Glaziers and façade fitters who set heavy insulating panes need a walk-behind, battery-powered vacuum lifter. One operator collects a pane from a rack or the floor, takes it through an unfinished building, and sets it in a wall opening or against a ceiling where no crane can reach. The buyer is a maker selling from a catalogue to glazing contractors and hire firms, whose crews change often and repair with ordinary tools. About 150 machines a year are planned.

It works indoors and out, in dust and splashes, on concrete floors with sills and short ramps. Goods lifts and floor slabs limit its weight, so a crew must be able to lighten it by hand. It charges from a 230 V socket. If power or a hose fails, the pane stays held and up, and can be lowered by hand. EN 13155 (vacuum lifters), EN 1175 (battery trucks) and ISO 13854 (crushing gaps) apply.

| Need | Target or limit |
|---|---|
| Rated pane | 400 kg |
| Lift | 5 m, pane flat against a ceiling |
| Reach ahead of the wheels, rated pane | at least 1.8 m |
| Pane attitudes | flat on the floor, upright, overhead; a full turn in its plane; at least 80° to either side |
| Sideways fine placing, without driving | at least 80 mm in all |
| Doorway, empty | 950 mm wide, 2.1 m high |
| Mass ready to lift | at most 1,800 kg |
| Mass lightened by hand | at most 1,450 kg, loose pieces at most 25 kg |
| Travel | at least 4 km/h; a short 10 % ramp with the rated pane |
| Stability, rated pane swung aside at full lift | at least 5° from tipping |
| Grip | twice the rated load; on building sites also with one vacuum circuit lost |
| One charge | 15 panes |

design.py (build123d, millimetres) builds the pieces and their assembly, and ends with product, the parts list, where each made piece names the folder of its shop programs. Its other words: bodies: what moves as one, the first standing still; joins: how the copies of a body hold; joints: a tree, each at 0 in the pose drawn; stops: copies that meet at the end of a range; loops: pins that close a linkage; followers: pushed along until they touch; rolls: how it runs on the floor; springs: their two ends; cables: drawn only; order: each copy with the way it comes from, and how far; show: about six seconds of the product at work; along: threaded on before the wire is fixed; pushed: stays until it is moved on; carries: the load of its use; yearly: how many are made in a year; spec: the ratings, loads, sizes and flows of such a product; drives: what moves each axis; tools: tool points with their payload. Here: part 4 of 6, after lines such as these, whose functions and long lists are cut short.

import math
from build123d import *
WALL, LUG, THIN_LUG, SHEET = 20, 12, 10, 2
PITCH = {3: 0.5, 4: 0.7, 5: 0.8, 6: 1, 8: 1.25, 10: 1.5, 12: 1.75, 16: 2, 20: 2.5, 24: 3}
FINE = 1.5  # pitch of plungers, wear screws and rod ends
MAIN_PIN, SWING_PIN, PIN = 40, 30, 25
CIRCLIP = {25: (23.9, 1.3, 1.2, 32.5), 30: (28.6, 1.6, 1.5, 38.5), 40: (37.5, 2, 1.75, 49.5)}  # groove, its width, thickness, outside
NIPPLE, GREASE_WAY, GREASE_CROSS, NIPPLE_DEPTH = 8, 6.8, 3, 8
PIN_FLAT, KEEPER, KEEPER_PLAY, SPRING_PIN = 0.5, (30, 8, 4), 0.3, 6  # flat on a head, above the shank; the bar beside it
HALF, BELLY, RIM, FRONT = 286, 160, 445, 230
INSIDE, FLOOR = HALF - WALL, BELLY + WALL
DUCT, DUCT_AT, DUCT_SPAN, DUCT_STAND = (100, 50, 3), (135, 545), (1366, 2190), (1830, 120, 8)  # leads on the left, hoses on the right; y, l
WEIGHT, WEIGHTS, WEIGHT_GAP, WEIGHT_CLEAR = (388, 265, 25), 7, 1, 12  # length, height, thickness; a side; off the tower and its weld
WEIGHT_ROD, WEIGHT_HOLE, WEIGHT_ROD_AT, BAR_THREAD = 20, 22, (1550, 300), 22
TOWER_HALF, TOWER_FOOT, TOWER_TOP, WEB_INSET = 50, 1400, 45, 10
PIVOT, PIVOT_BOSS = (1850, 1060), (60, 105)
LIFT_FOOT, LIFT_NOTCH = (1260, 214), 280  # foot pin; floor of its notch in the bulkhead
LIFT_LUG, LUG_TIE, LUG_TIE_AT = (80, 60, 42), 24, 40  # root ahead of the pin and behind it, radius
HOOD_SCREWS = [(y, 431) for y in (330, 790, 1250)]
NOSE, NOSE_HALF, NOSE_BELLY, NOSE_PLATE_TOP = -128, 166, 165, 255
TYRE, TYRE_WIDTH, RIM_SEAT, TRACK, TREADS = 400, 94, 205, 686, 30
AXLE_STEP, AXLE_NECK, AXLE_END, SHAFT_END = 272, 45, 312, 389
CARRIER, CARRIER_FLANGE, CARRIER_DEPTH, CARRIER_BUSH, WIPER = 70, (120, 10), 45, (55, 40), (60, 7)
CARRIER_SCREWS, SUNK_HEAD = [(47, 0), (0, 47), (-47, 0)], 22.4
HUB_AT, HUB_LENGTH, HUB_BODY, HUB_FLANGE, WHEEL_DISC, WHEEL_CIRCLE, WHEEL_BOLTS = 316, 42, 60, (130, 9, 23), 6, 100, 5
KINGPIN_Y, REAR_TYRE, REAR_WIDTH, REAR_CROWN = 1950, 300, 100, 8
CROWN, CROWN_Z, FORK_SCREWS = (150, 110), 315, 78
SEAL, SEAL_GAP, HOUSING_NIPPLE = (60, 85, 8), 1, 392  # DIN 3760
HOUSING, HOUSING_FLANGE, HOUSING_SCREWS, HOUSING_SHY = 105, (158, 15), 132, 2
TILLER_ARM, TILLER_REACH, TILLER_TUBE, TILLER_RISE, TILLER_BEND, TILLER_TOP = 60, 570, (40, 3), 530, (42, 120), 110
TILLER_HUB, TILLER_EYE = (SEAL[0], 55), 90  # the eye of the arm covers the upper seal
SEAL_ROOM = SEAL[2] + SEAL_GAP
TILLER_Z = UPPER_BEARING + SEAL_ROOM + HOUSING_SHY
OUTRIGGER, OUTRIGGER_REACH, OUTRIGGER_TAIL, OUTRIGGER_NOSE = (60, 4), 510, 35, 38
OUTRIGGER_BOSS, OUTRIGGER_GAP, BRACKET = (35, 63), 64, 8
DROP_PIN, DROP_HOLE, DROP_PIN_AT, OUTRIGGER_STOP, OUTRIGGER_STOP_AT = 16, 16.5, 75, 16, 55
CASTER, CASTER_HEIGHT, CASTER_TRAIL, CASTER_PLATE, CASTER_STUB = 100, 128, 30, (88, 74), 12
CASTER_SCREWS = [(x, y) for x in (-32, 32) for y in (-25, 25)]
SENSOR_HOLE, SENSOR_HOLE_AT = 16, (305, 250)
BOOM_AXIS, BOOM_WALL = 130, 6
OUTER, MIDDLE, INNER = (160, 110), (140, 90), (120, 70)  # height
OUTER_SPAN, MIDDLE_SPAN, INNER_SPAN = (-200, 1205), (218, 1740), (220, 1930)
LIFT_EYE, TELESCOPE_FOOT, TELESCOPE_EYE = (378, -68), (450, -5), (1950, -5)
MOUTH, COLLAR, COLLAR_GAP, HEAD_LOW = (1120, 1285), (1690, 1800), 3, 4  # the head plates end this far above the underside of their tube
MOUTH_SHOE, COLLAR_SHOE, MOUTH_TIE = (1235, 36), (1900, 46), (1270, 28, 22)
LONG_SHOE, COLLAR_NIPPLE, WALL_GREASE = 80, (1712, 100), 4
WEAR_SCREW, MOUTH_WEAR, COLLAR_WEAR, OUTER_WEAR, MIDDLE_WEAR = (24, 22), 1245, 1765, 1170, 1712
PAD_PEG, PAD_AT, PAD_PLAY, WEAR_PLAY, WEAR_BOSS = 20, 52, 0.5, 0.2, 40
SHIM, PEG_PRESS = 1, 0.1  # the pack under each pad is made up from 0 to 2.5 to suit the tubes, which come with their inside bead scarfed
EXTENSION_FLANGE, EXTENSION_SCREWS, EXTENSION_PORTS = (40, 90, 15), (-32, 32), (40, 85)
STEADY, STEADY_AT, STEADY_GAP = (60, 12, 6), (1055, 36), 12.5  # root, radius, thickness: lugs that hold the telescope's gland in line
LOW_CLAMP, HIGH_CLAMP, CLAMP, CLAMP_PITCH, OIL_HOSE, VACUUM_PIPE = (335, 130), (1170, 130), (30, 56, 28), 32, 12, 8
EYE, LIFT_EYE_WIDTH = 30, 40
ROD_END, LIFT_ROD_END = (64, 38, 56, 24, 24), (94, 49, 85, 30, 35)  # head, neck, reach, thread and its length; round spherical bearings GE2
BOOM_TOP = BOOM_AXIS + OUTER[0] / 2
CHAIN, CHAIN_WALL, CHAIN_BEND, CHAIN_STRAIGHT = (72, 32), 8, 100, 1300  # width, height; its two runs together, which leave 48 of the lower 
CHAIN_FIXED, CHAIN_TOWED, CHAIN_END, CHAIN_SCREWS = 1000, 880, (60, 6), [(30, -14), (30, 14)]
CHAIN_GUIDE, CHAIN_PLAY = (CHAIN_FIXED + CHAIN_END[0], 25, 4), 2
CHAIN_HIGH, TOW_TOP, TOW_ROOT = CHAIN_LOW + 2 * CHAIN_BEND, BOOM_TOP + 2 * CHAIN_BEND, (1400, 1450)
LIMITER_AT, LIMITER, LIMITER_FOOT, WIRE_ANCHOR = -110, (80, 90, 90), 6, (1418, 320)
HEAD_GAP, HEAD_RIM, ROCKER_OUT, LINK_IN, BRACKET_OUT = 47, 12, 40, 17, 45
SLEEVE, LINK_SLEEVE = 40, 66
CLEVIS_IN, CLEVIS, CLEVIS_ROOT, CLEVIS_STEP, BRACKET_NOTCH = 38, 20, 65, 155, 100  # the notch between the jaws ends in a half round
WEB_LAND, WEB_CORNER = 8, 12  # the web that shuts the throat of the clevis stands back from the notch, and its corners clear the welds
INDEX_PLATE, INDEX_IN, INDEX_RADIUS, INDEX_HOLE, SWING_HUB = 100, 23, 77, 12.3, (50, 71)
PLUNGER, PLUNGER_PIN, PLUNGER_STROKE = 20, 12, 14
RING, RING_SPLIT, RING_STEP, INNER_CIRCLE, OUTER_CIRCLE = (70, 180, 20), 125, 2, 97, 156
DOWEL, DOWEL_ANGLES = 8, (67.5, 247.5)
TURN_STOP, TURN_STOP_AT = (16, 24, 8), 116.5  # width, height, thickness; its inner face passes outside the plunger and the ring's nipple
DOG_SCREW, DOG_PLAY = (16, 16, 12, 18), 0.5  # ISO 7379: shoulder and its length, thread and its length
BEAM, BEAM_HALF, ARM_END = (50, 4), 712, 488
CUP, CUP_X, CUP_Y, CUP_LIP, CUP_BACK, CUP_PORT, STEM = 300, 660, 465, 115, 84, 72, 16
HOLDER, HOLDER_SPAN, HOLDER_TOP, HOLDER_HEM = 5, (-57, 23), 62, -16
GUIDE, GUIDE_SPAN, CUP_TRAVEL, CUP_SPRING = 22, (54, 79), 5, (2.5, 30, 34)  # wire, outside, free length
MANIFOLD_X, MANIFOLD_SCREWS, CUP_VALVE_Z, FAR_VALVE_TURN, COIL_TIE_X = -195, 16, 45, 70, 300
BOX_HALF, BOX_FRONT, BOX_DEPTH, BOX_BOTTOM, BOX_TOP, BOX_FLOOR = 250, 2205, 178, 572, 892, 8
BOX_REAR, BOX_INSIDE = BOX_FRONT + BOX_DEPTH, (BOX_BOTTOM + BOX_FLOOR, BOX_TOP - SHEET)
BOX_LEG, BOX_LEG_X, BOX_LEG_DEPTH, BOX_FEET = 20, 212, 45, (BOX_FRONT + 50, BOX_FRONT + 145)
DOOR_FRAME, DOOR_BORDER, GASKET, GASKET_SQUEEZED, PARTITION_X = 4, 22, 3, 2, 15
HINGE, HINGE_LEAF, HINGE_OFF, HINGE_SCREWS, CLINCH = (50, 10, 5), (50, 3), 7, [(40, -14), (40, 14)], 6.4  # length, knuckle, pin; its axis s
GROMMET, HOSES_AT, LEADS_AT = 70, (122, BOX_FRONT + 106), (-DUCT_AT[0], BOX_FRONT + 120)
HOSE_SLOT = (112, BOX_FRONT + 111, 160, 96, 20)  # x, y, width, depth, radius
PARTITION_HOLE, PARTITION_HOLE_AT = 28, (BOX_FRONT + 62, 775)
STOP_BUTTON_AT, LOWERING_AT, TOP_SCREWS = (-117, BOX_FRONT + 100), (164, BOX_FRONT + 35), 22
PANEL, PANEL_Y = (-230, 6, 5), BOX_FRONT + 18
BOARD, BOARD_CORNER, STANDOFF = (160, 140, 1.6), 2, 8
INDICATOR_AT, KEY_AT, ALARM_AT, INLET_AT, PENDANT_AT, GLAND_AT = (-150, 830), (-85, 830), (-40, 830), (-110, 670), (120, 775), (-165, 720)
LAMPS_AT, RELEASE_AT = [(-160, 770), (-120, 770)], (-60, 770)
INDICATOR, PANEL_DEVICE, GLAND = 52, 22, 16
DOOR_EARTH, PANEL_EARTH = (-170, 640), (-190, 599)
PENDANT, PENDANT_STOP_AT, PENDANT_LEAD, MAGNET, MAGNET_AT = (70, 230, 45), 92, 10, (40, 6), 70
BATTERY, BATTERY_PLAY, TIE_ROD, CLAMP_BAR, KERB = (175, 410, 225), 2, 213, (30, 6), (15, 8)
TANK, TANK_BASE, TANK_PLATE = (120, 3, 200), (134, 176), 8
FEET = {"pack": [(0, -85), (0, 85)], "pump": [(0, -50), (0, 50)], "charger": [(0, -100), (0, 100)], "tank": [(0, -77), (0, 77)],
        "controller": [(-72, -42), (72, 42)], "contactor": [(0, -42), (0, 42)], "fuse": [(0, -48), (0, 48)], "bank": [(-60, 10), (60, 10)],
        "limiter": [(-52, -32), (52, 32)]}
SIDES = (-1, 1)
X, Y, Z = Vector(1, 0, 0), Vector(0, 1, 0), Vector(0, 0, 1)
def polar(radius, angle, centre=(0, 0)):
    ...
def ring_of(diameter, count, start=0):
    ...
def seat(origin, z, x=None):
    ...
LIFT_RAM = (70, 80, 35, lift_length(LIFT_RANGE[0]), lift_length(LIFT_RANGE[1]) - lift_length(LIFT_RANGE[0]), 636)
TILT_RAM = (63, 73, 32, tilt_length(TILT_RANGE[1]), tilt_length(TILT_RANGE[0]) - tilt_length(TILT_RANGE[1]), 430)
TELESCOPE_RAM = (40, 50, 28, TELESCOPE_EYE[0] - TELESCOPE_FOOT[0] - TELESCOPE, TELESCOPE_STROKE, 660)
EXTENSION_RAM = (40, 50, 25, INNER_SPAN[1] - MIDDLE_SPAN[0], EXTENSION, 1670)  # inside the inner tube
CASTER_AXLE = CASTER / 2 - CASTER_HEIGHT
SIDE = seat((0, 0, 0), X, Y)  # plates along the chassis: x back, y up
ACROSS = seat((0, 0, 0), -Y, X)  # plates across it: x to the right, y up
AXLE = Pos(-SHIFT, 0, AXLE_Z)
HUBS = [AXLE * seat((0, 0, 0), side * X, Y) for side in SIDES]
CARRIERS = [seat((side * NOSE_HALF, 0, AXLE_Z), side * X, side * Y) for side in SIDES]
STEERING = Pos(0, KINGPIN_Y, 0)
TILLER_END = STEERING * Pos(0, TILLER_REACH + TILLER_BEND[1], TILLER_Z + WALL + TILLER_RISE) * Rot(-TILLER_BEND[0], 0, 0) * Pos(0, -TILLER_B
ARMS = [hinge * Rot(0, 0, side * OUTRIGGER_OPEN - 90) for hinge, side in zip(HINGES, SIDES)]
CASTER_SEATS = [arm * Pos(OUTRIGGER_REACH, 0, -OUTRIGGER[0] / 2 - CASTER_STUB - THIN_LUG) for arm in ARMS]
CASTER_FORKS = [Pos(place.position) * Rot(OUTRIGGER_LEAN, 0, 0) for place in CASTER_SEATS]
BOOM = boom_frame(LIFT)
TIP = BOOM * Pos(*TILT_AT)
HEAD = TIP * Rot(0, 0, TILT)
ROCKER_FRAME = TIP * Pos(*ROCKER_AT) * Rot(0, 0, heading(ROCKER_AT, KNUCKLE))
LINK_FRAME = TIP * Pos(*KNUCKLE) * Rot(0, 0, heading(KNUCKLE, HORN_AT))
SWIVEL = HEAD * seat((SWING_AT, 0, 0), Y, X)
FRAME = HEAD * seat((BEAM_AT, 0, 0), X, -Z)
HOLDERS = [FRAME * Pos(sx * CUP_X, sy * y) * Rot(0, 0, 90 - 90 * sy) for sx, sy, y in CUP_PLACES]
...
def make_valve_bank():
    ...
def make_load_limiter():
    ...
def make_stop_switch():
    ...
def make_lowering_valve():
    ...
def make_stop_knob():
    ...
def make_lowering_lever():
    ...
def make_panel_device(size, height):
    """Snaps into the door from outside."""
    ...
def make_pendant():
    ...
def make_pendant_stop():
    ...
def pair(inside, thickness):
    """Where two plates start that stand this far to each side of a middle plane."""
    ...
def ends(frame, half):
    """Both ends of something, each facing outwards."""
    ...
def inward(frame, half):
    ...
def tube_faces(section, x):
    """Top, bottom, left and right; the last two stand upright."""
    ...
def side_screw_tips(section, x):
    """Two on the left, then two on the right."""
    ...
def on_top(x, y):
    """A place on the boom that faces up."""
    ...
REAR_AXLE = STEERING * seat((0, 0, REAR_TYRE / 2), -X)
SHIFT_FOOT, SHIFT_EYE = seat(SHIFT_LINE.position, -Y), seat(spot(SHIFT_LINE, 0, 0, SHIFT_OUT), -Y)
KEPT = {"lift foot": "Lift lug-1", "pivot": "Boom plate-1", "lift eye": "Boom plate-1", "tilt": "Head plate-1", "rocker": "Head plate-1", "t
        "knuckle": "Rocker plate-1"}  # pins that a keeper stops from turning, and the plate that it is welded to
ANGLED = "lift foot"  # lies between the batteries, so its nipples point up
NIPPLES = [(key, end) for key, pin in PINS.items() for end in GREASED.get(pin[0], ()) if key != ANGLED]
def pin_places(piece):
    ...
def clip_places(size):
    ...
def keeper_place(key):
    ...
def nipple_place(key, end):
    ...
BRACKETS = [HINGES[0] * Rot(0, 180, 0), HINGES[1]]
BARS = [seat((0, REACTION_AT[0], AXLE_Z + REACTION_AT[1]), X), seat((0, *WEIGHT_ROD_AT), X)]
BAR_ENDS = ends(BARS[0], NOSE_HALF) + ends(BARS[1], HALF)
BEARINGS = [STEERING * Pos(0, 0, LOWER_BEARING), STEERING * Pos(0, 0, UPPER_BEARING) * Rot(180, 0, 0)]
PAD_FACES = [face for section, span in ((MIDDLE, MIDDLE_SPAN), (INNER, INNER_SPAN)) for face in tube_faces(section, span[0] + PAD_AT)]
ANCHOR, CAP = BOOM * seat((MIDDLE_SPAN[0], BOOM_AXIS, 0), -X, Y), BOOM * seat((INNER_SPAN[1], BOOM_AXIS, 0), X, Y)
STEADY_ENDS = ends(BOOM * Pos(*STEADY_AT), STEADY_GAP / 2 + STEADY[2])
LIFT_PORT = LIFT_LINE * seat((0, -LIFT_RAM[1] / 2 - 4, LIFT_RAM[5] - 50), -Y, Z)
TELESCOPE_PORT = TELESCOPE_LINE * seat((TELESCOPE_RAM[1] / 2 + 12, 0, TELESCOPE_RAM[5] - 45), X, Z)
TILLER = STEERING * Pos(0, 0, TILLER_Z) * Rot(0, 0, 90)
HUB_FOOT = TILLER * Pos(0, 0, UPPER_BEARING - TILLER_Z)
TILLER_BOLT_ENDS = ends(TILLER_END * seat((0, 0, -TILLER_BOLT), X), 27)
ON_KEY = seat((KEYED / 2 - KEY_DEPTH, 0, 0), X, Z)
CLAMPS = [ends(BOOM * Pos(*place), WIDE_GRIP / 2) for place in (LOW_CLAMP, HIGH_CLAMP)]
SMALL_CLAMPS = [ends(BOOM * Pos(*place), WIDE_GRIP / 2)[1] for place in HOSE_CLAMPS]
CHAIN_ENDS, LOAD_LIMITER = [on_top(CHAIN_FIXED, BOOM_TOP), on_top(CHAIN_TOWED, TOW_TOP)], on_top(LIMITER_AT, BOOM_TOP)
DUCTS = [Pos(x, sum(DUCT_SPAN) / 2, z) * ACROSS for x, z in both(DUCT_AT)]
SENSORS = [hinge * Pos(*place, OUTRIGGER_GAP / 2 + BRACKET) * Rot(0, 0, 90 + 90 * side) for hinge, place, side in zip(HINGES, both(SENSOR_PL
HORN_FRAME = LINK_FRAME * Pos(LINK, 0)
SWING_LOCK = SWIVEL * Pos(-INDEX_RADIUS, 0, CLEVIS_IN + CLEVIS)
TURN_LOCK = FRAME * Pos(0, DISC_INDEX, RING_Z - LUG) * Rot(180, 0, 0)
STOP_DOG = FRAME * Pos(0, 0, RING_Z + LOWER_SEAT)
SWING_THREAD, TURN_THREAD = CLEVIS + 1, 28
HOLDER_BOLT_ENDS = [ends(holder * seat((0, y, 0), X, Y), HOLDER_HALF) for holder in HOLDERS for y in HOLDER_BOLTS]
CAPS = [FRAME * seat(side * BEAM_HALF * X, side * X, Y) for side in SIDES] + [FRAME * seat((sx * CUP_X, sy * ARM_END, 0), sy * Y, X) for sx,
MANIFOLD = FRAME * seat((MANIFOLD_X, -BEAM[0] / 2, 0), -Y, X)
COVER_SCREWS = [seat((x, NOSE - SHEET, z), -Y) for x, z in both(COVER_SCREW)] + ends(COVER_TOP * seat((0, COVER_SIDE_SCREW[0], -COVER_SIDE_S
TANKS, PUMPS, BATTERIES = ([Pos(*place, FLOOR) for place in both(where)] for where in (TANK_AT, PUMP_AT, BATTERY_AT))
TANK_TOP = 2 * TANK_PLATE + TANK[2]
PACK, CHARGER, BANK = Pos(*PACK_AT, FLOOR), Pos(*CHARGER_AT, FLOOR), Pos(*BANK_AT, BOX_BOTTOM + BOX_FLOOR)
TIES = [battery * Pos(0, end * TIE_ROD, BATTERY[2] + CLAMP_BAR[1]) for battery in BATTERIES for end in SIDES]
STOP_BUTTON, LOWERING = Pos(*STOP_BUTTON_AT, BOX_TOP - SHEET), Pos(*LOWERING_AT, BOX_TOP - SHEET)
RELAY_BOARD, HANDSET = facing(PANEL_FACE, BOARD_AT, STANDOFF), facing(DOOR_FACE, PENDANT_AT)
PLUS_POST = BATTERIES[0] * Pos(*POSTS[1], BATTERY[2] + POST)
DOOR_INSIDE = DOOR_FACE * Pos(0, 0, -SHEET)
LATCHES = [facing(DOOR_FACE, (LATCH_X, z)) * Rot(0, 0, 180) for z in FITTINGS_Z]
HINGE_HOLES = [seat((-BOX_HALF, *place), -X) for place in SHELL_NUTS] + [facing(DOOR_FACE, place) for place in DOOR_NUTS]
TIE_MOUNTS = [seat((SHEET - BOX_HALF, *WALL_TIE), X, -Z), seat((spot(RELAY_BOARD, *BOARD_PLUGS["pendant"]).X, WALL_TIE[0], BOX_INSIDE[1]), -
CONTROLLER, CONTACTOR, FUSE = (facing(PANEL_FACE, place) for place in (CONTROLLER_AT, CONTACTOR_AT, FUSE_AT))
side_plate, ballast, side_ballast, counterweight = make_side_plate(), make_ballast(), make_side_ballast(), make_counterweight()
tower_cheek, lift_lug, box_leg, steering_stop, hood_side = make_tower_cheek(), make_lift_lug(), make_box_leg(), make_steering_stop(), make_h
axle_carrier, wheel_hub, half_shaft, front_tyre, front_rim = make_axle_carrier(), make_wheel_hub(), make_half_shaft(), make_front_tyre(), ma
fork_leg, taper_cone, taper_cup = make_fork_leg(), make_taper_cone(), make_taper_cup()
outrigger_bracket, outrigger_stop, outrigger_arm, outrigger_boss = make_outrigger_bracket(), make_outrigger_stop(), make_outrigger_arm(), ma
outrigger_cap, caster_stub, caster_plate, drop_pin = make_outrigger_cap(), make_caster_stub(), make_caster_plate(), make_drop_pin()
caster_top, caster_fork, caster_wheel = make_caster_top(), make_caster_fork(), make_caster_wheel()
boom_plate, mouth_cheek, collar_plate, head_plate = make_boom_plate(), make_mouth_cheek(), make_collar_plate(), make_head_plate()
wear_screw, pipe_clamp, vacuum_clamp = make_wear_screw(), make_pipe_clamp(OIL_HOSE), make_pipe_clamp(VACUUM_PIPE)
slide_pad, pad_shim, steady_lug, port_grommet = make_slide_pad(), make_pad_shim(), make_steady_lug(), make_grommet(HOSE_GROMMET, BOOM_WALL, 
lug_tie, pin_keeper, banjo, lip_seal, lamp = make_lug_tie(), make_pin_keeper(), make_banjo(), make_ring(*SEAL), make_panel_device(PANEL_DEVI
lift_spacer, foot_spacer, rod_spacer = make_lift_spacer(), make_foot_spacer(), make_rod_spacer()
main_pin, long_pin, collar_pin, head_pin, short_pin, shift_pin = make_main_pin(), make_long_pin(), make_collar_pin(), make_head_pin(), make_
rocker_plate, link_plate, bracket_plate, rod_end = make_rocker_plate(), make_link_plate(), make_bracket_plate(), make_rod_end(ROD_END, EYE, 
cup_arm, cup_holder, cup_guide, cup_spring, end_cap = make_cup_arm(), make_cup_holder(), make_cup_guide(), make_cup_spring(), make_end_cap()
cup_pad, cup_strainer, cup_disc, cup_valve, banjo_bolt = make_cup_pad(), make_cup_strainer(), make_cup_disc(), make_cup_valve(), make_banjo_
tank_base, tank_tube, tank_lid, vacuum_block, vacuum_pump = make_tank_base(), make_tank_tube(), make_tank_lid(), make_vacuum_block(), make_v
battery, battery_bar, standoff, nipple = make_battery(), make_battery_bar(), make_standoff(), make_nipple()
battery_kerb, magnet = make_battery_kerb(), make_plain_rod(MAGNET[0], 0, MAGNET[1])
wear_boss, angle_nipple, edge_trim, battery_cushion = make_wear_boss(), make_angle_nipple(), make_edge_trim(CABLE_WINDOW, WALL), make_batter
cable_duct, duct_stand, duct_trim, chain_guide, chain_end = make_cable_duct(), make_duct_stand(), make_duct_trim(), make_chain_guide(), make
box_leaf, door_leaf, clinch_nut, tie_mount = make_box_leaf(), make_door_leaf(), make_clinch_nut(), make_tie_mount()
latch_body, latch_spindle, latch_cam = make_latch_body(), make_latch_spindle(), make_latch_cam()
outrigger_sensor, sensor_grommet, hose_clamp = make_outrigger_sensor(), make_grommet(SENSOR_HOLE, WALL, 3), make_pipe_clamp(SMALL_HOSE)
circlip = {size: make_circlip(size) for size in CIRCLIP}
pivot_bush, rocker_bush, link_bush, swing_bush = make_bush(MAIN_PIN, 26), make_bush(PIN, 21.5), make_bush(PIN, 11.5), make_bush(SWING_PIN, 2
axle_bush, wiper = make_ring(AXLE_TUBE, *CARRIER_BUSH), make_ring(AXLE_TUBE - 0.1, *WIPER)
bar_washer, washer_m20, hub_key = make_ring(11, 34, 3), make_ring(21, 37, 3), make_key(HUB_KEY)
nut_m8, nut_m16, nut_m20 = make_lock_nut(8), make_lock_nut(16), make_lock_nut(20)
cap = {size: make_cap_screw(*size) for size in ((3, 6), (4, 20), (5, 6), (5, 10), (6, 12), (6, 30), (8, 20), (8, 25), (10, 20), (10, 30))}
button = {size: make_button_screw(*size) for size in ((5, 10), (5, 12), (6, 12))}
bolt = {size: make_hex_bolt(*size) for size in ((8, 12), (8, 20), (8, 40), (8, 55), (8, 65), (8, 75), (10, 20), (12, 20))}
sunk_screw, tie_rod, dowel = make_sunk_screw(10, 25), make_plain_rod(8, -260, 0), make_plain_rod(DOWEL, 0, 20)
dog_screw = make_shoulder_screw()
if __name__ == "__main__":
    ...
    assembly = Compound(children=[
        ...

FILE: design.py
        FRONT_WEB[1] * make_tower_front(),  # Tower front-1
        REAR_WEB[1] * make_tower_back(),  # Tower back-1
        BOOM * make_pivot_boss(),  # Pivot boss-1
        *[Pos(x, 0, 0) * SIDE * lift_lug for x in (-WIDE_GRIP / 2, OUTER[1] / 2)],  # Lift lug
        *[Pos(0, LIFT_FOOT[0] + side * LUG_TIE_AT, FLOOR) * lug_tie for side in SIDES],  # Lug tie
        Pos(-NOSE_HALF, 0, 0) * SIDE * make_left_cheek(),  # Left cheek-1
        Pos(NOSE_HALF - WALL, 0, 0) * SIDE * make_right_cheek(),  # Right cheek-1
        Pos(0, NOSE + THIN_LUG, 0) * ACROSS * make_nose_plate(),  # Nose plate-1
        seat(SHIFT_EYE.position, Y, X) * make_chassis_lug(),  # Chassis lug-1
        *[Pos(x, 0, 0) * SIDE * box_leg for x in (-BOX_LEG_X - BOX_LEG, BOX_LEG_X)],  # Box leg
        *[STEERING * Pos(*place, (RIM + TILLER_Z + WALL) / 2) * steering_stop for place in both(STEER_POST)],  # Steering stop
        *[Pos(x - DUCT_STAND[2] / 2, DUCT_STAND[0], (RIM + z - DUCT[1] / 2) / 2) * SIDE * duct_stand for x, z in both(DUCT_AT)],  # Duct stand
        *[place * cable_duct for place in DUCTS],  # Cable duct
        *[end * duct_trim for place in DUCTS for end in ends(place, (DUCT_SPAN[1] - DUCT_SPAN[0]) / 2)],  # Duct trim
        *[place * Pos(0, 0, side * z * (OUTRIGGER_GAP + BRACKET) / 2) * outrigger_bracket for place, side in zip(BRACKETS, SIDES) for z in SIDES],  # Outrigger bracket
        *[place * Pos(*stop) * outrigger_stop for place in BRACKETS for stop in (OPEN_STOP, FOLDED_STOP)],  # Outrigger stop
        *[place * outrigger_sensor for place in SENSORS],  # Outrigger sensor
        *[seat((side * HALF, *SENSOR_HOLE_AT), -side * X) * sensor_grommet for side in SIDES],  # Sensor grommet
        *[Pos(side * (TOWER_HALF + WEIGHT_CLEAR + k * WEIGHT_GAP + (k + 0.5) * WEIGHT[2]) - WEIGHT[2] / 2, WEIGHT_ROD_AT[0], FLOOR) * SIDE * counterweight for side in SIDES for k in range(WEIGHTS)],  # Counterweight
        BARS[0] * make_reaction_bar(),  # Reaction bar-1
        BARS[1] * make_weight_rod(),  # Weight rod-1
        *[end * bar_washer for end in BAR_ENDS],  # Bar washer
        *[end * Pos(0, 0, 3) * bolt[10, 20] for end in BAR_ENDS],  # Bar bolt
        HOOD * make_hood_top(),  # Hood top-1
        HOOD * make_left_shoulder(),  # Left shoulder-1
        HOOD * make_right_shoulder(),  # Right shoulder-1
        *[Pos(x, 0, 0) * SIDE * hood_side for x in (-HALF - SHEET, HALF)],  # Hood side
        Pos(0, FRONT, 0) * ACROSS * make_hood_front(),  # Hood front-1
        *[seat((side * (HALF + SHEET), *place), side * X) * button[6, 12] for side in SIDES for place in HOOD_SCREWS],  # Hood screw
        COVER * make_nose_cover(),  # Nose cover-1
        *[place * button[6, 12] for place in COVER_SCREWS],  # Cover screw
        AXLE * make_transaxle(),  # Transaxle-1
        *[hub * half_shaft for hub in HUBS],  # Half shaft
        *[place * axle_carrier for place in CARRIERS],  # Axle carrier
        *[place * Pos(0, 0, -CARRIER_DEPTH) * axle_bush for place in CARRIERS],  # Axle bush
        *[place * Pos(0, 0, CARRIER_FLANGE[1] - WIPER[1]) * wiper for place in CARRIERS],  # Wiper
        *[place * Pos(*hole, CARRIER_FLANGE[1]) * sunk_screw for place in CARRIERS for hole in CARRIER_SCREWS],  # Carrier screw
        AXLE * Pos(-AXLE_STEP - WALL, 0, 0) * SIDE * make_shift_arm(),  # Shift arm-1
        seat(SHIFT_FOOT.position, Y, -X) * make_arm_lug(),  # Arm lug-1
        HUBS[0] * Pos(0, 0, AXLE_STEP + WALL) * make_axle_nut(),  # Axle nut-1
        SHIFT_LINE * make_shift_barrel(),  # Shift barrel-1
        SHIFT_LINE * Pos(0, 0, SHIFT_OUT) * make_shift_rod(),  # Shift rod-1
        *[hub * Pos(0, 0, HUB_AT + HUB_LENGTH / 2) * ON_KEY * hub_key for hub in HUBS],  # Hub key
        *[hub * Pos(0, 0, HUB_AT) * wheel_hub for hub in HUBS],  # Wheel hub
        *[hub * Pos(0, 0, HUB_AT + HUB_LENGTH) * washer_m20 for hub in HUBS],  # Hub washer
        *[hub * Pos(0, 0, HUB_AT + HUB_LENGTH + 3) * nut_m20 for hub in HUBS],  # Hub nut
        *[hub * Pos(0, 0, TRACK / 2) * front_rim for hub in HUBS],  # Front rim
        *[hub * Pos(0, 0, TRACK / 2) * front_tyre for hub in HUBS],  # Front tyre
        *[hub * Pos(*hole, HUB_AT + HUB_FLANGE[2] + WHEEL_DISC) * bolt[12, 20] for hub in HUBS for hole in ring_of(WHEEL_CIRCLE, WHEEL_BOLTS)],  # Wheel bolt
        STEERING * Pos(0, 0, RIM - WALL) * make_steering_housing(),  # Steering housing-1
        *[STEERING * Pos(*hole, RIM) * cap[10, 30] for hole in ring_of(HOUSING_SCREWS, 4, 45)],  # Housing screw
        *[place * taper_cup for place in BEARINGS],  # Bearing cup
        *[place * taper_cone for place in BEARINGS],  # Bearing cone
        *[place * Pos(0, 0, -SEAL_ROOM) * lip_seal for place in BEARINGS],  # Lip seal
        STEERING * seat((0, HOUSING / 2, HOUSING_NIPPLE), Y) * nipple,  # Steering nipple-1
        STEERING * Pos(0, 0, CROWN_Z) * make_fork_crown(),  # Fork crown-1
        *[STEERING * Pos(x, 0, REAR_TYRE / 2) * SIDE * fork_leg for x in (-WIDE_GRIP / 2, OUTER[1] / 2)],  # Fork leg
        STEERING * Pos(0, 0, KINGPIN_Z) * Rot(0, 0, 90) * make_kingpin(),  # Kingpin-1
        *[STEERING * seat((*hole, CROWN_Z), -Z) * cap[10, 30] for hole in ring_of(FORK_SCREWS, 4, 45)],  # Fork screw
        REAR_AXLE * make_rear_centre(),  # Rear wheel-1
        REAR_AXLE * make_rear_tyre(),  # Rear tyre-1
        HUB_FOOT * Pos(0, 0, TILLER_HUB[1] / 2 - 1) * ON_KEY * make_key(TILLER_KEY),  # Tiller key-1
        HUB_FOOT * Pos(0, 0, TILLER_HUB[1] / 2) * make_tiller_hub(),  # Tiller hub-1
        TILLER * make_tiller_arm(),  # Tiller arm-1
        HUB_FOOT * Pos(0, 0, TILLER_HUB[1]) * washer_m20,  # Tiller washer-1
        HUB_FOOT * Pos(0, 0, TILLER_HUB[1] + 3) * nut_m20,  # Tiller nut-1
        STEERING * Pos(0, TILLER_REACH, TILLER_Z + WALL) * make_tiller_column(),  # Tiller column-1
        STEERING * Pos(0, TILLER_REACH, TILLER_Z + WALL + TILLER_LEAD[1]) * make_column_grommet(),  # Column grommet-1
        TILLER_END * make_tiller_head(),  # Tiller head-1
        TILLER_BOLT_ENDS[0] * bolt[8, 65],  # Column bolt-1
        TILLER_BOLT_ENDS[1] * nut_m8,  # Column nut-1
        *[arm * outrigger_arm for arm in ARMS],  # Outrigger arm
        *[arm * outrigger_boss for arm in ARMS],  # Outrigger boss
        *[arm * seat((OUTRIGGER_REACH + OUTRIGGER_NOSE, 0, 0), X, Y) * outrigger_cap for arm in ARMS],  # Outrigger cap
        *[place * Pos(0, 0, THIN_LUG) * caster_stub for place in CASTER_SEATS],  # Caster stub
        *[place * caster_plate for place in CASTER_SEATS],  # Caster plate
        *[place * caster_top for place in CASTER_SEATS],  # Caster top
        *[place * caster_fork for place in CASTER_FORKS],  # Caster fork
        *[place * seat((0, -CASTER_TRAIL, CASTER_AXLE), X) * caster_wheel for place in CASTER_FORKS],  # Caster wheel
        *[place * seat((*hole, -4), -Z) * bolt[8, 12] for place in CASTER_SEATS for hole in CASTER_SCREWS],  # Caster bolt
        *[arm * Pos(DROP_PIN_AT, 0, SHORT_GRIP / 2) * drop_pin for arm in ARMS],  # Drop pin
        BOOM * Pos(0, BOOM_AXIS) * make_outer_tube(),  # Outer tube-1
        BOOM * seat((OUTER_SPAN[0], BOOM_AXIS, 0), -X, Y) * make_tail_cap(),  # Tail cap-1
        *[BOOM * Pos(*STEADY_AT, z) * steady_lug for z in pair(STEADY_GAP / 2, STEADY[2])],  # Steady lug
        STEADY_ENDS[0] * bolt[8, 40],  # Steady bolt-1
        STEADY_ENDS[1] * nut_m8,  # Steady nut-1
        *[BOOM * Pos(0, 0, z) * boom_plate for z in pair(OUTER[1] / 2, LUG)],  # Boom plate
        *[BOOM * Pos(0, 0, z) * mouth_cheek for z in pair(OUTER[1] / 2, LUG)],  # Mouth cheek
        BOOM * seat((MOUTH_TIE[0], MOUTH_TIE[1] + MOUTH_TIE[2] / 2, 0), X, Y) * make_mouth_tie(),  # Mouth tie-1
        BOOM * Pos(*MOUTH_SHOE) * make_mouth_shoe(),  # Mouth shoe-1
        BOOM * Pos(0, BOOM_AXIS) * make_middle_tube(),  # Middle tube-1
        ANCHOR * make_anchor_plate(),  # Anchor plate-1
        *[BOOM * Pos(0, 0, z) * collar_plate for z in pair(MIDDLE[1] / 2, LUG)],  # Collar plate
        *[end * nipple for end in ends(BOOM * Pos(*COLLAR_NIPPLE), COLLAR_GRIP / 2)],  # Slide nipple
        BOOM * Pos(*COLLAR_SHOE) * make_collar_shoe(),  # Collar shoe-1
        BOOM * Pos(0, BOOM_AXIS) * make_inner_tube(),  # Inner tube-1
        EXTENSION_LINE * make_extension_barrel(),  # Extension barrel-1
        EXTENSION_LINE * Pos(0, 0, EXTENSION_RAM[3]) * make_extension_rod(),  # Extension rod-1
        *[plate * Pos(x, 0, LUG) * sunk_screw for plate in (CAP, ANCHOR) for x in EXTENSION_SCREWS],  # Flange screw
        *[tube_faces(INNER, INNER_SPAN[1] - back)[0] * Rot(180, 0, 0) * port_grommet for back in EXTENSION_PORTS],  # Port grommet
        BOOM * seat((COLLAR[1], BOOM_AXIS, 0), X, Y) * make_tube_collar(),  # Tube collar-1
        CAP * make_tube_cap(),  # Tube cap-1
        *[TIP * Pos(0, 0, z) * head_plate for z in pair(HEAD_GAP, LUG)],  # Head plate
        on_top(CHAIN_TOWED, TOW_TOP - LUG) * make_tow_arm(),  # Tow arm-1
        *[BOOM * Pos(CHAIN_GUIDE[0] / 2, BOOM_TOP + CHAIN_GUIDE[1] / 2, z) * chain_guide for z in pair(CHAIN[0] / 2 + CHAIN_PLAY, CHAIN_GUIDE[2])],  # Chain guide
        *[place * chain_end for place in CHAIN_ENDS],  # Chain end
        *[place * Pos(*hole, CHAIN_END[1]) * button[6, 12] for place in CHAIN_ENDS for hole in CHAIN_SCREWS],  # Chain screw
        LOAD_LIMITER * make_load_limiter(),  # Load limiter-1
        *[LOAD_LIMITER * Pos(*foot, LIMITER_FOOT) * cap[6, 12] for foot in FEET["limiter"]],  # Limiter screw
        BOOM * Pos(*WIRE_ANCHOR, HEAD_GRIP / 2) * cap[5, 10],  # Wire screw-1
        *[face * pad_shim for face in PAD_FACES],  # Pad shim
        *[face * Pos(0, 0, SHIM) * slide_pad for face in PAD_FACES],  # Slide pad
        *[tube_faces(*where)[0] * wear_boss for where in ((OUTER, OUTER_WEAR), (MIDDLE, MIDDLE_WEAR))],  # Wear boss
        *[face * Pos(0, 0, WEAR_PLAY) * wear_screw for face in tube_faces(MIDDLE, OUTER_WEAR)[:1] + side_screw_tips(MIDDLE, MOUTH_WEAR)],  # Wear screw
        *[face * Pos(0, 0, WEAR_PLAY) * wear_screw for face in tube_faces(INNER, MIDDLE_WEAR)[:1] + side_screw_tips(INNER, COLLAR_WEAR)],  # Wear screw
        *[left * vacuum_clamp for left, _ in CLAMPS],  # Vacuum clamp
        *[right * pipe_clamp for _, right in CLAMPS],  # Pipe clamp
        *[place * hose_clamp for place in SMALL_CLAMPS],  # Hose clamp
        *[place * Pos(0, 0, CLAMP[2] - 7) * cap[6, 30] for places in (*CLAMPS, SMALL_CLAMPS) for place in places],  # Clamp screw
        *[end * pivot_bush for end in ends(BOOM, PIVOT_BOSS[1] / 2)],  # Pivot bush
        LIFT_LINE * make_lift_barrel(),  # Lift barrel-1
        LIFT_PORT * banjo,  # Lift port-1
        LIFT_LINE * Pos(0, 0, LIFT_OUT) * make_threaded_rod(LIFT_RAM, LIFT_ROD_END),  # Lift rod-1
        LIFT_LINE * Pos(0, 0, LIFT_OUT) * make_rod_end(LIFT_ROD_END, LIFT_EYE_WIDTH, MAIN_PIN),  # Lift rod end-1
        *[end * lift_spacer for end in ends(BOOM * Pos(*LIFT_EYE), (OUTER[1] + LIFT_EYE_WIDTH) / 4)],  # Lift spacer
        TELESCOPE_LINE * make_telescope_barrel(),  # Telescope barrel-1

        TELESCOPE_PORT * banjo,  # Telescope port-1
        TELESCOPE_LINE * Pos(0, 0, TELESCOPE_OUT) * make_threaded_rod(TELESCOPE_RAM, ROD_END),  # Telescope rod-1
        TELESCOPE_LINE * Pos(0, 0, TELESCOPE_OUT) * rod_end,  # Rod end-1
        *[end * foot_spacer for end in ends(BOOM * Pos(*TELESCOPE_FOOT), (OUTER[1] + EYE) / 4)],  # Foot spacer
        *[end * rod_spacer for end in ends(BOOM * Pos(*TELESCOPE_EYE), (MIDDLE[1] + EYE) / 4)],  # Rod spacer
        TILT_LINE * make_tilt_barrel(),  # Tilt barrel-1
        TILT_LINE * Pos(0, 0, TILT_OUT) * make_threaded_rod(TILT_RAM, ROD_END),  # Tilt rod-1
        TILT_LINE * Pos(0, 0, TILT_OUT) * rod_end,  # Rod end-2
        *[ROCKER_FRAME * Pos(0, 0, z) * rocker_plate for z in pair(ROCKER_OUT - THIN_LUG, THIN_LUG)],  # Rocker plate
        ROCKER_FRAME * make_rocker_tube(),  # Rocker tube-1
        *[end * rocker_bush for end in ends(ROCKER_FRAME, BRACKET_OUT)],  # Rocker bush
        *[LINK_FRAME * Pos(0, 0, z) * link_plate for z in pair(LINK_IN, THIN_LUG)],  # Link plate
        HORN_FRAME * make_link_sleeve(),  # Link sleeve-1
        HORN_FRAME * make_horn_pin(),  # Horn pin-1
        HORN_FRAME * seat((0, 0, 0), Y) * sleeve(SPRING_PIN, 3.5, SLEEVE, 0.3),  # Spring pin-1
        *[keeper_place(key) * pin_keeper for key in KEPT],  # Pin keeper
        *[end * link_bush for end in inward(LINK_FRAME, LINK_IN)],  # Link bush
        *[HEAD * Pos(0, 0, z) * bracket_plate for z in pair(BRACKET_OUT - THIN_LUG, THIN_LUG)],  # Bracket plate
        *[end * link_bush for end in ends(HEAD, BRACKET_OUT)],  # Bracket bush
        *[end * link_bush for end in inward(HORN_FRAME, BRACKET_OUT - THIN_LUG)],  # Horn bush
        SWIVEL * Pos(0, 0, -CLEVIS_IN - CLEVIS) * make_front_clevis(),  # Front clevis-1
        SWIVEL * Pos(0, 0, CLEVIS_IN) * make_rear_clevis(),  # Rear clevis-1
        HEAD * seat((BRACKET_NOTCH - WEB_LAND, 0, 0), -X, Y) * make_bracket_web(),  # Bracket web-1
        SWIVEL * Pos(0, 0, INDEX_IN + LUG) * make_swing_stop(),  # Swing stop-1
        SWING_LOCK * make_plunger_body(SWING_THREAD),  # Swing plunger-1
        SWING_LOCK * make_plunger_pin(SWING_THREAD),  # Swing plunger pin-1
        SWIVEL * Pos(0, 0, -INDEX_IN - LUG) * make_front_index_plate(),  # Front index plate-1
        SWIVEL * Pos(0, 0, INDEX_IN) * make_rear_index_plate(),  # Rear index plate-1
        SWIVEL * make_swing_hub(),  # Swing hub-1
        *[end * swing_bush for end in ends(SWIVEL, SWING_HUB[1] / 2)],  # Swing bush
        FRAME * Pos(0, 0, RING_Z - LUG) * make_lower_disc(),  # Lower disc-1
        *[FRAME * Pos(*polar(OUTER_CIRCLE / 2, angle), RING_Z - LUG) * dowel for angle in DOWEL_ANGLES],  # Dowel
        STOP_DOG * make_stop_dog(),  # Stop dog-1
        *[STOP_DOG * seat((*hole, -DOG_SCREW[1]), -Z) * dog_screw for hole in DOG_SCREWS],  # Dog screw
        TURN_LOCK * make_plunger_body(TURN_THREAD),  # Rotation plunger-1
        TURN_LOCK * make_plunger_pin(TURN_THREAD),  # Rotation plunger pin-1
        FRAME * Pos(0, 0, RING_Z) * make_slewing_outer(),  # Slewing outer ring-1
        FRAME * Pos(0, 0, RING_Z) * make_slewing_inner(),  # Slewing inner ring-1
        FRAME * seat((0, -RING[1] / 2, RING_Z + RING[2] / 2), -Y) * make_ring_nipple(),  # Ring nipple-1
        *[FRAME * seat((*hole, RING_Z - LUG), -Z) * cap[8, 25] for hole in ring_of(OUTER_CIRCLE, 8)],  # Outer ring screw
        *[FRAME * seat((*hole, RING_Z + RING_GRIP_AT), -Z) * cap[8, 20] for hole in ring_of(INNER_CIRCLE, 6)],  # Inner ring screw
        FRAME * Pos(0, 0, DISC_Z) * make_top_disc(),  # Top disc-1
        FRAME * Pos(0, -TURN_STOP_AT, DISC_Z + THIN_LUG - TURN_STOP[1] / 2) * ACROSS * make_rotation_stop(),  # Rotation stop-1
        FRAME * make_crossbeam(),  # Crossbeam-1
        *[holder * Pos(0, -CUP_Y) * cup_arm for holder in HOLDERS[:4]],  # Cup arm
        *[place * end_cap for place in CAPS],  # End cap
        *[holder * cup_holder for holder in HOLDERS],  # Cup holder
        *[holder * Pos(0, 0, sum(GUIDE_SPAN) / 2) * cup_guide for holder in HOLDERS],  # Cup guide
        *[head * bolt[8, 75] for head, _ in HOLDER_BOLT_ENDS],  # Holder bolt
        *[tail * nut_m8 for _, tail in HOLDER_BOLT_ENDS],  # Holder nut
        *[holder * Pos(0, 0, HOLDER_TOP) * cup_spring for holder in HOLDERS],  # Cup spring
        *[cup * cup_disc for cup in CUPS],  # Cup disc
        *[cup * cup_pad for cup in CUPS],  # Cup pad
        *[cup * Pos(CUP_PORT, 0, CUP_FACE) * cup_strainer for cup in CUPS],  # Cup strainer
        *[cup * seat((0, 0, GUIDE_SPAN[0]), -Z) * nut_m16 for cup in CUPS],  # Cup nut
        *[place * cup_valve for place in CUP_VALVES],  # Cup valve
        *[place * banjo_bolt for place in CUP_VALVES],  # Banjo bolt
        FRAME * Pos(0, 0, BEAM[0] / 2) * make_gauge(),  # Vacuum gauge-1
        MANIFOLD * make_manifold(),  # Manifold-1
        *[MANIFOLD * Pos(side * MANIFOLD_SCREWS, 0, 16) * cap[4, 20] for side in SIDES],  # Manifold screw
        *[place * main_pin for place in pin_places("Main pin")],  # Main pin
        *[place * long_pin for place in pin_places("Long pin")],  # Long pin
        *[place * collar_pin for place in pin_places("Collar pin")],  # Collar pin
        *[place * head_pin for place in pin_places("Head pin")],  # Head pin
        *[place * short_pin for place in pin_places("Short pin")],  # Short pin
        *[place * shift_pin for place in pin_places("Shift pin")],  # Shift pin
        pin_places("Swing pin")[0] * make_swing_pin(),  # Swing pin-1
        *[place * circlip[MAIN_PIN] for place in clip_places(MAIN_PIN)],  # Circlip 40
        *[place * circlip[SWING_PIN] for place in clip_places(SWING_PIN)],  # Circlip 30
        *[place * circlip[PIN] for place in clip_places(PIN)],  # Circlip 25
        *[nipple_place(*where) * nipple for where in NIPPLES],  # Grease nipple
        *[seat(nipple_place(ANGLED, end).position, -end * X, Z) * angle_nipple for end in (1, -1)],  # Angle nipple
        PACK * make_power_pack(),  # Power pack-1
        *[PACK * Pos(*foot, FOOT) * cap[10, 20] for foot in FEET["pack"]],  # Pack screw
        CHARGER * make_charger(),  # Charger-1
        *[place * vacuum_pump for place in PUMPS],  # Vacuum pump
        *[place * Pos(*foot, FOOT) * cap[6, 12] for place, name in ((CHARGER, "charger"), (PUMPS[0], "pump"), (PUMPS[1], "pump")) for foot in FEET[name]],  # Foot screw
        *[place * tank_base for place in TANKS],  # Tank base
        *[place * Pos(0, 0, TANK_PLATE) * tank_tube for place in TANKS],  # Tank tube
        *[place * Pos(0, 0, TANK_TOP - TANK_PLATE) * tank_lid for place in TANKS],  # Tank lid
        *[place * Pos(0, 0, TANK_TOP) * vacuum_block for place in TANKS],  # Vacuum block
        *[place * Pos(*foot, TANK_PLATE) * bolt[8, 20] for place in TANKS for foot in FEET["tank"]],  # Tank screw
        *[place * Rot(0, 0, 90 - 90 * side) * battery_kerb for place, side in zip(BATTERIES, SIDES)],  # Battery kerb
        *[place * battery_cushion for place in BATTERIES],  # Battery cushion
        *[place * battery for place in BATTERIES],  # Battery
        PLUS_POST * make_terminal_fuse(),  # Terminal fuse-1
        PLUS_POST * Pos(0, 0, 3) * bolt[8, 12],  # Terminal bolt-1
        *[place * Pos(0, 0, BATTERY[2]) * battery_bar for place in BATTERIES],  # Battery bar
        *[place * Pos(0, 0, 13) * tie_rod for place in TIES],  # Tie rod
        *[place * nut_m8 for place in TIES],  # Tie nut
        Pos(0, 0, BOX_BOTTOM) * make_box_floor(),  # Box floor-1
        Pos(0, 0, 0) * make_box_shell(),  # Box shell-1
        Pos(0, PANEL_Y, 0) * ACROSS * make_box_panel(),  # Box panel-1
        Pos(PARTITION_X - SHEET / 2, 0, 0) * SIDE * make_box_partition(),  # Box partition-1
        seat((PARTITION_X - SHEET / 2, *PARTITION_HOLE_AT), X) * make_grommet(PARTITION_HOLE, SHEET),  # Partition grommet-1
        Pos(0, 0, BOX_TOP - SHEET) * make_box_lid(),  # Box lid-1
        Pos(0, BOX_REAR + DOOR_FRAME, 0) * ACROSS * make_door_frame(),  # Door frame-1
        Pos(0, BOX_REAR + DOOR_FRAME + GASKET, 0) * ACROSS * make_door_gasket(),  # Door gasket-1
        Pos(DOOR_FACE.position) * ACROSS * make_box_door(),  # Box door-1
        *[hinge * box_leaf for hinge in DOOR_HINGES],  # Box leaf
        *[hinge * door_leaf for hinge in DOOR_HINGES],  # Door leaf
        *[hole * Pos(0, 0, HINGE_LEAF[1]) * button[5, 10] for hole in HINGE_HOLES],  # Hinge screw
        *[hole * seat((0, 0, -SHEET), -Z) * clinch_nut for hole in HINGE_HOLES],  # Clinch nut
        *[place * latch_body for place in LATCHES],  # Latch body
        *[place * latch_spindle for place in LATCHES],  # Latch spindle
        *[place * latch_cam for place in LATCHES],  # Latch cam
        *[place * seat((0, 0, LATCH_END - 0.1), -Z) * button[5, 10] for place in LATCHES],  # Latch screw
        *[place * tie_mount for place in TIE_MOUNTS],  # Tie mount
        *[seat((*place, BOX_BOTTOM - BOX_LEG_DEPTH), -Z) * bolt[8, 55] for place in BOX_SCREWS],  # Box bolt
        Pos(*LEADS_AT, BOX_BOTTOM) * make_grommet(GROMMET, BOX_FLOOR),  # Floor grommet-1
        Pos(*HOSE_SLOT[:2], BOX_BOTTOM) * make_edge_trim(HOSE_SLOT, BOX_FLOOR),  # Floor trim-1
        Pos(*HOSES_AT, BOX_TOP - SHEET) * make_lid_grommet(),  # Lid grommet-1
        facing(DOOR_FACE, GLAND_AT) * make_gland(),  # Cable gland-1
        facing(DOOR_INSIDE, GLAND_AT) * Rot(180, 0, 0) * make_gland_nut(),  # Gland nut-1
        facing(DOOR_FACE, DOOR_EARTH) * button[5, 12],  # Earth stud-1
        facing(DOOR_INSIDE, DOOR_EARTH) * Rot(180, 0, 0) * make_lock_nut(5),  # Earth nut-1
        facing(PANEL_FACE, PANEL_EARTH) * cap[5, 6],  # Earth screw-1
        BANK * make_valve_bank(),  # Valve bank-1
        *[BANK * seat((*foot, -BOX_FLOOR), -Z) * bolt[8, 20] for foot in FEET["bank"]],  # Bank bolt
        CONTROLLER * make_controller(),  # Traction controller-1
        CONTACTOR * make_contactor(),  # Main contactor-1
        FUSE * make_fuse_holder(),  # Main fuse-1
        *[facing(PANEL_FACE, place, FOOT) * cap[5, 10] for place in PANEL_SCREWS],  # Panel screw
        *[facing(PANEL_FACE, place) * standoff for place in BOARD_POSTS],  # Standoff
        RELAY_BOARD * make_relay_board(),  # Relay board-1
        *[facing(PANEL_FACE, place, STANDOFF + BOARD[2]) * cap[3, 6] for place in BOARD_POSTS],  # Board screw
        STOP_BUTTON * make_stop_switch(),  # Stop switch-1
        STOP_BUTTON * Pos(0, 0, 10) * make_stop_knob(),  # Stop knob-1
        LOWERING * make_lowering_valve(),  # Lowering valve-1
        LOWERING * Pos(0, 0, 10) * make_lowering_lever(),  # Lowering lever-1
        *[Pos(*place, BOX_TOP) * button[5, 10] for place in LID_SCREWS],  # Lid screw
        facing(DOOR_FACE, INDICATOR_AT) * make_panel_device(INDICATOR, 6),  # Battery indicator-1
        facing(DOOR_FACE, KEY_AT) * make_panel_device(PANEL_DEVICE, 14),  # Key switch-1
        facing(DOOR_FACE, ALARM_AT) * make_panel_device(PANEL_DEVICE, 18),  # Vacuum alarm-1
        *[facing(DOOR_FACE, place) * lamp for place in LAMPS_AT],  # Vacuum lamp
        facing(DOOR_FACE, RELEASE_AT) * make_panel_device(PANEL_DEVICE, 16),  # Release button-1
        facing(DOOR_FACE, INLET_AT) * make_panel_device(PANEL_DEVICE, 10),  # Charging socket-1
        HANDSET * Pos(0, -PENDANT[1] / 2 - SHEET) * make_pendant_cradle(),  # Pendant cradle-1
        HANDSET * make_pendant(),  # Pendant-1
        HANDSET * Pos(0, PENDANT_STOP_AT, PENDANT[2]) * make_pendant_stop(),  # Pendant stop-1
        *[HANDSET * Pos(0, side * MAGNET_AT) * magnet for side in SIDES],  # Pendant magnet
    ])


ORANGE, BLACK, GREY, ZINC = "#e08a10 paint", "#1c1c1e paint", "#2c3036 paint", "zinc steel"
S355, S235, DC01, CRMO = "structural steel S355", "mild steel S235", "steel DC01", "alloy steel 42CrMo4"


def made(material, finish, *names):
    return {name: {"folder": name.lower().replace(" ", "_"), "material": material, "finish": finish} for name in names}


def bought(name, finish, material, grams=None, *threads, **more):
    return {"bought": name, "finish": finish, "material": material, **({"grams": grams} if grams else {}), **({"threads": list(threads)} if threads else {}), **more}


def thread(male, size, pitch, start, end):
    return {"male": male, "d": size, "pitch": pitch, "from": list(start), "to": list(end)}


def along_z(male, size, pitch, z0, z1, x=0, y=0):
    return thread(male, size, pitch, (x, y, z0), (x, y, z1))


def end_thread(male, end):
    _, _, reach, size, length = end
    return along_z(male, size, FINE, -reach, length + 2 * (not male) - reach)


def cylinder(name, ram, barrel_grams, rod_grams, end=None, fitted="load-holding valve", port=False, flanged=False):
    label = f"double-acting hydraulic cylinder {ram[0]}/{ram[2]} x {round(ram[4])}, 25 MPa, with {fitted}"
    flange = lambda out: [along_z(False, 10, PITCH[10], 0, out * EXTENSION_FLANGE[2], 0, y) for y in EXTENSION_SCREWS if flanged]
    screw = [end_thread(True, end)] if end else []
    return {f"{name} barrel": bought(label, BLACK, "steel", barrel_grams, *flange(1)), f"{name} rod": bought(label, "chrome", "steel", rod_grams, *screw, *flange(-1)),
            **({f"{name} port": bought(label, ZINC, "steel", 130)} if port else {})}


def plunger(name, length):
    label = f"spring index plunger M20x1.5x{length}, 12 mm hardened pin"
    return {name: bought(label, ZINC, "steel", 110, along_z(True, PLUNGER, FINE, 0, -length)), f"{name} pin": bought(label, "black plastic", "hardened steel", 70)}


def lid_threads():
    return [along_z(False, 8, PITCH[8], 10, -4), *[along_z(False, 5, PITCH[5], 0, -12, side * TOP_SCREWS) for side in SIDES]]


TRANSAXLE = "transaxle: 24 V 1500 W 3000 rpm motor, 50:1 gearbox, differential with a spring-applied lock, spring-applied brake on the motor shaft, chromed tubes"
CASTER_UNIT, CUP_UNIT = "swivel caster 100 x 32, polyurethane, 300 kg rolling, 600 kg standing", "vacuum cup 300, silicone on aluminium, M16 stem, G1/4 port"
FRONT_WHEEL, REAR_WHEEL = "wheel 400 x 90, solid treaded rubber on an 8 inch rim", "wheel 300 x 100, crowned polyurethane on cast iron, with ball bearings"
BANJO_VALVE = "mini ball valve on a long swivelling G1/4 banjo with a captive bolt and seals, push-in for 6 mm hose"
SLEWING_RING, TAPER_BEARING = "sealed crossed-roller slewing bearing 70x180x20 with a capped grease nipple", "tapered roller bearing 30209"
DOOR_HINGE, LATCH = "screw-on corner hinge 50 with a stop at 120 degrees", "snap-in quarter-turn latch 22 for an 8 mm square key"
PENDANT_UNIT = "pendant 24 V with emergency stop, enabling bar and thirteen buttons: ten moves, fast, grip, release"

PIECES = {
    **made(S355, ORANGE, "Floor", "Side plate", "Front plate", "Bulkhead", "Well plate", "Deck", "Tower cheek", "Tower front", "Tower back", "Pivot boss", "Lift lug",
           "Left cheek", "Right cheek", "Nose plate", "Chassis lug", "Box leg", "Steering stop", "Outrigger bracket", "Outrigger stop", "Shift arm", "Arm lug",
           "Outrigger arm", "Outrigger boss", "Outrigger cap", "Caster stub", "Caster plate", "Outer tube", "Boom plate", "Mouth cheek", "Mouth tie", "Rocker plate", "Rocker tube",
           "Link plate", "Link sleeve", "Front clevis", "Rear clevis", "Front index plate", "Rear index plate", "Swing hub", "Lower disc", "Top disc", "Crossbeam", "Cup arm", "Battery kerb",
           "Lug tie", "Tail cap", "Steady lug", "Swing stop", "Pin keeper"),
    **made(S355, BLACK, "Middle tube", "Collar plate", "Inner tube", "Anchor plate", "Tube collar", "Tube cap", "Head plate", "Wear boss", "Fork crown", "Fork leg", "Tiller hub", "Tiller arm", "Tiller column",
           "Tow arm"),
    **made(S355, ZINC, "Cup holder", "Cup guide"),
    **made(S235, ORANGE, "Ballast", "Side ballast", "Cable duct", "Duct stand", "Chain guide"),
    **made(S235, BLACK, "Counterweight", "Tank base", "Tank tube", "Tank lid", "Battery bar", "Box floor", "Box panel", "Door frame"),
    **made(S235, ZINC, "Weight rod"),
    **made(DC01, GREY, "Hood top", "Left shoulder", "Right shoulder", "Hood side", "Hood front", "Nose cover"),
    **made(DC01, BLACK, "Box shell", "Box partition", "Box lid", "Box door", "Pendant cradle"),
    **made("steel C45", BLACK, "Axle carrier", "Steering housing"),
    **made("steel C45", ZINC, "Wheel hub", "Drop pin"),
    **made(CRMO, "blackened steel", "Kingpin", "Head pin"),
    **made(CRMO, ZINC, "Main pin", "Long pin", "Collar pin", "Shift pin", "Swing pin"),
    **made(CRMO, "chrome", "Short pin", "Horn pin"),
    **made("hardened shaft steel", "chrome", "Reaction bar"),
    **made("PA6", "#c4c4bc plastic", "Slide pad", "Mouth shoe", "Lift spacer", "Foot spacer", "Rod spacer"),
    **made("PA6", "black plastic", "Collar shoe"),
    **made("stainless steel 304", "stainless steel", "Cup spring", "Pad shim"),
    **made("FR4", "green", "Relay board"),
    **made(S355, ORANGE, "Rotation stop"),
    **made(S355, ZINC, "Stop dog"),
    **made(S355, ORANGE, "Bracket web"),
    **made("structural steel S690", ORANGE, "Bracket plate"),
    **{name: {"bought": size, "finish": ZINC} for name, size in {
        "Bar bolt": "ISO4017 M10x20", "Hood screw": "ISO7380 M6x12", "Cover screw": "ISO7380 M6x12", "Carrier screw": "ISO10642 M10x25", "Hub washer": "ISO7089 M20",
        "Hub nut": "ISO7040 M20", "Wheel bolt": "ISO4017 M12x20", "Housing screw": "ISO4762 M10x30", "Fork screw": "ISO4762 M10x30", "Tiller washer": "ISO7089 M20",
        "Tiller nut": "ISO7040 M20", "Column bolt": "ISO4017 M8x65", "Column nut": "ISO7040 M8", "Caster bolt": "ISO4017 M8x12", "Clamp screw": "ISO4762 M6x30",
        "Steady bolt": "ISO4017 M8x40", "Steady nut": "ISO7040 M8", "Dowel": "ISO2338 8x20", "Outer ring screw": "ISO4762 M8x25", "Inner ring screw": "ISO4762 M8x20",
        "Holder bolt": "ISO4017 M8x75", "Holder nut": "ISO7040 M8", "Cup nut": "ISO7040 M16", "Manifold screw": "ISO4762 M4x20", "Pack screw": "ISO4762 M10x20",
        "Foot screw": "ISO4762 M6x12", "Tank screw": "ISO4017 M8x20", "Tie rod": "ROD M8x260", "Tie nut": "ISO7040 M8", "Hinge screw": "ISO7380 M5x10",
        "Box bolt": "ISO4017 M8x55", "Bank bolt": "ISO4017 M8x20", "Panel screw": "ISO4762 M5x10", "Board screw": "ISO4762 M3x6", "Lid screw": "ISO7380 M5x10",
        "Gland nut": "ISO4035 M16x1.5", "Terminal bolt": "ISO4017 M8x12", "Earth stud": "ISO7380 M5x12", "Earth nut": "ISO7040 M5",
        "Earth screw": "ISO4762 M5x6", "Latch screw": "ISO7380 M5x10", "Clinch nut": "CLINCH M5", "Chain screw": "ISO7380 M6x12", "Limiter screw": "ISO4762 M6x12",
        "Wire screw": "ISO4762 M5x10"}.items()},
    "Flange screw": {"bought": "ISO10642 M10x25", "finish": "blackened steel"},
    "Dog screw": bought("shoulder screw ISO 7379 16x16, M12, 12.9, with thread lock", "blackened steel", "steel", None,
                        along_z(True, DOG_SCREW[2], PITCH[DOG_SCREW[2]], -DOG_SCREW[1], -DOG_SCREW[1] - DOG_SCREW[3])),
    "Spring pin": bought("slotted spring pin ISO 8752 6x40", "blackened steel", "spring steel"),
    **{f"Circlip {size}": bought(f"circlip DIN 471 for a {size} mm shaft", "blackened steel", "spring steel", flexible=True) for size in CIRCLIP},
    "Bar washer": bought("large washer ISO 7094 M10", ZINC, "steel"),
    "Pivot bush": bought("flanged wrapped bronze bush ISO 3547 40x44x26", "bronze", "phosphor bronze"),
    "Swing bush": bought("flanged wrapped bronze bush ISO 3547 30x34x26", "bronze", "phosphor bronze"),
    "Rocker bush": bought("flanged wrapped bronze bush ISO 3547 25x28x21.5", "bronze", "phosphor bronze"),
    **{name: bought("flanged dry bush ISO 3547 25x28x11.5, steel-backed PTFE, 140 MPa", "dark grey steel", "steel") for name in ("Link bush", "Horn bush")},
    "Bracket bush": bought("flanged greased bush ISO 3547 25x28x11.5, steel-backed POM, 70 MPa", "dark grey steel", "steel"),
    "Axle bush": bought("wrapped bronze bush ISO 3547 50x55x40", "bronze", "phosphor bronze"),
    "Wiper": bought("metal-cased rod wiper 50x60x7", "black rubber", "rubber NBR"),
    "Lip seal": bought("shaft seal DIN 3760 AS 60x85x8", "black rubber", "rubber NBR"),
    **{name: bought("grease nipple DIN 71412 A M8", ZINC, "steel", 6, along_z(True, NIPPLE, PITCH[NIPPLE], 0, -5.5)) for name in ("Grease nipple", "Slide nipple", "Steering nipple")},
    "Angle nipple": bought("grease nipple DIN 71412 C M8, 90 degrees", ZINC, "steel", 10, along_z(True, NIPPLE, PITCH[NIPPLE], 0, -5.5)),
    "Hub key": bought("parallel key DIN 6885 A 8x7x36", "steel", "steel C45"),
    "Tiller key": bought("parallel key DIN 6885 A 8x7x40", "steel", "steel C45"),
    "Axle nut": bought("thin nut M42x1.5", ZINC, "steel", None, along_z(False, AXLE_NECK - 3, FINE, 0, 13)),
    "Wear screw": bought("self-locking nylon wear screw M24x1.5x22", "black plastic", "PA6", None, along_z(True, WEAR_SCREW[0], FINE, WEAR_SCREW[1], 0)),
    "Standoff": bought("hexagon spacer M3x8, male and female", "brass", "brass", None, along_z(True, 3, PITCH[3], 0, -5), along_z(False, 3, PITCH[3], STANDOFF, STANDOFF - 6)),
    **{name: bought("twin pipe clamp DIN 3015-3, 8 mm", "black plastic", "PP") for name in ("Vacuum clamp", "Hose clamp")},
    "Pipe clamp": bought("twin pipe clamp DIN 3015-3, 12 mm", "black plastic", "PP"),
    "Chain end": bought("end bracket with strain relief of an energy chain 72 x 32, 56 x 24 inside, bend radius 100, 1.62 m long", "black plastic", "PA6-GF30"),
    "Tie mount": bought("self-adhesive mount 25 x 25 with its cable tie", "black plastic", "PA6"),
    **{name: bought(DOOR_HINGE, BLACK, "steel") for name in ("Box leaf", "Door leaf")},
    "Latch body": bought(LATCH, "black plastic", "PA6-GF30"),
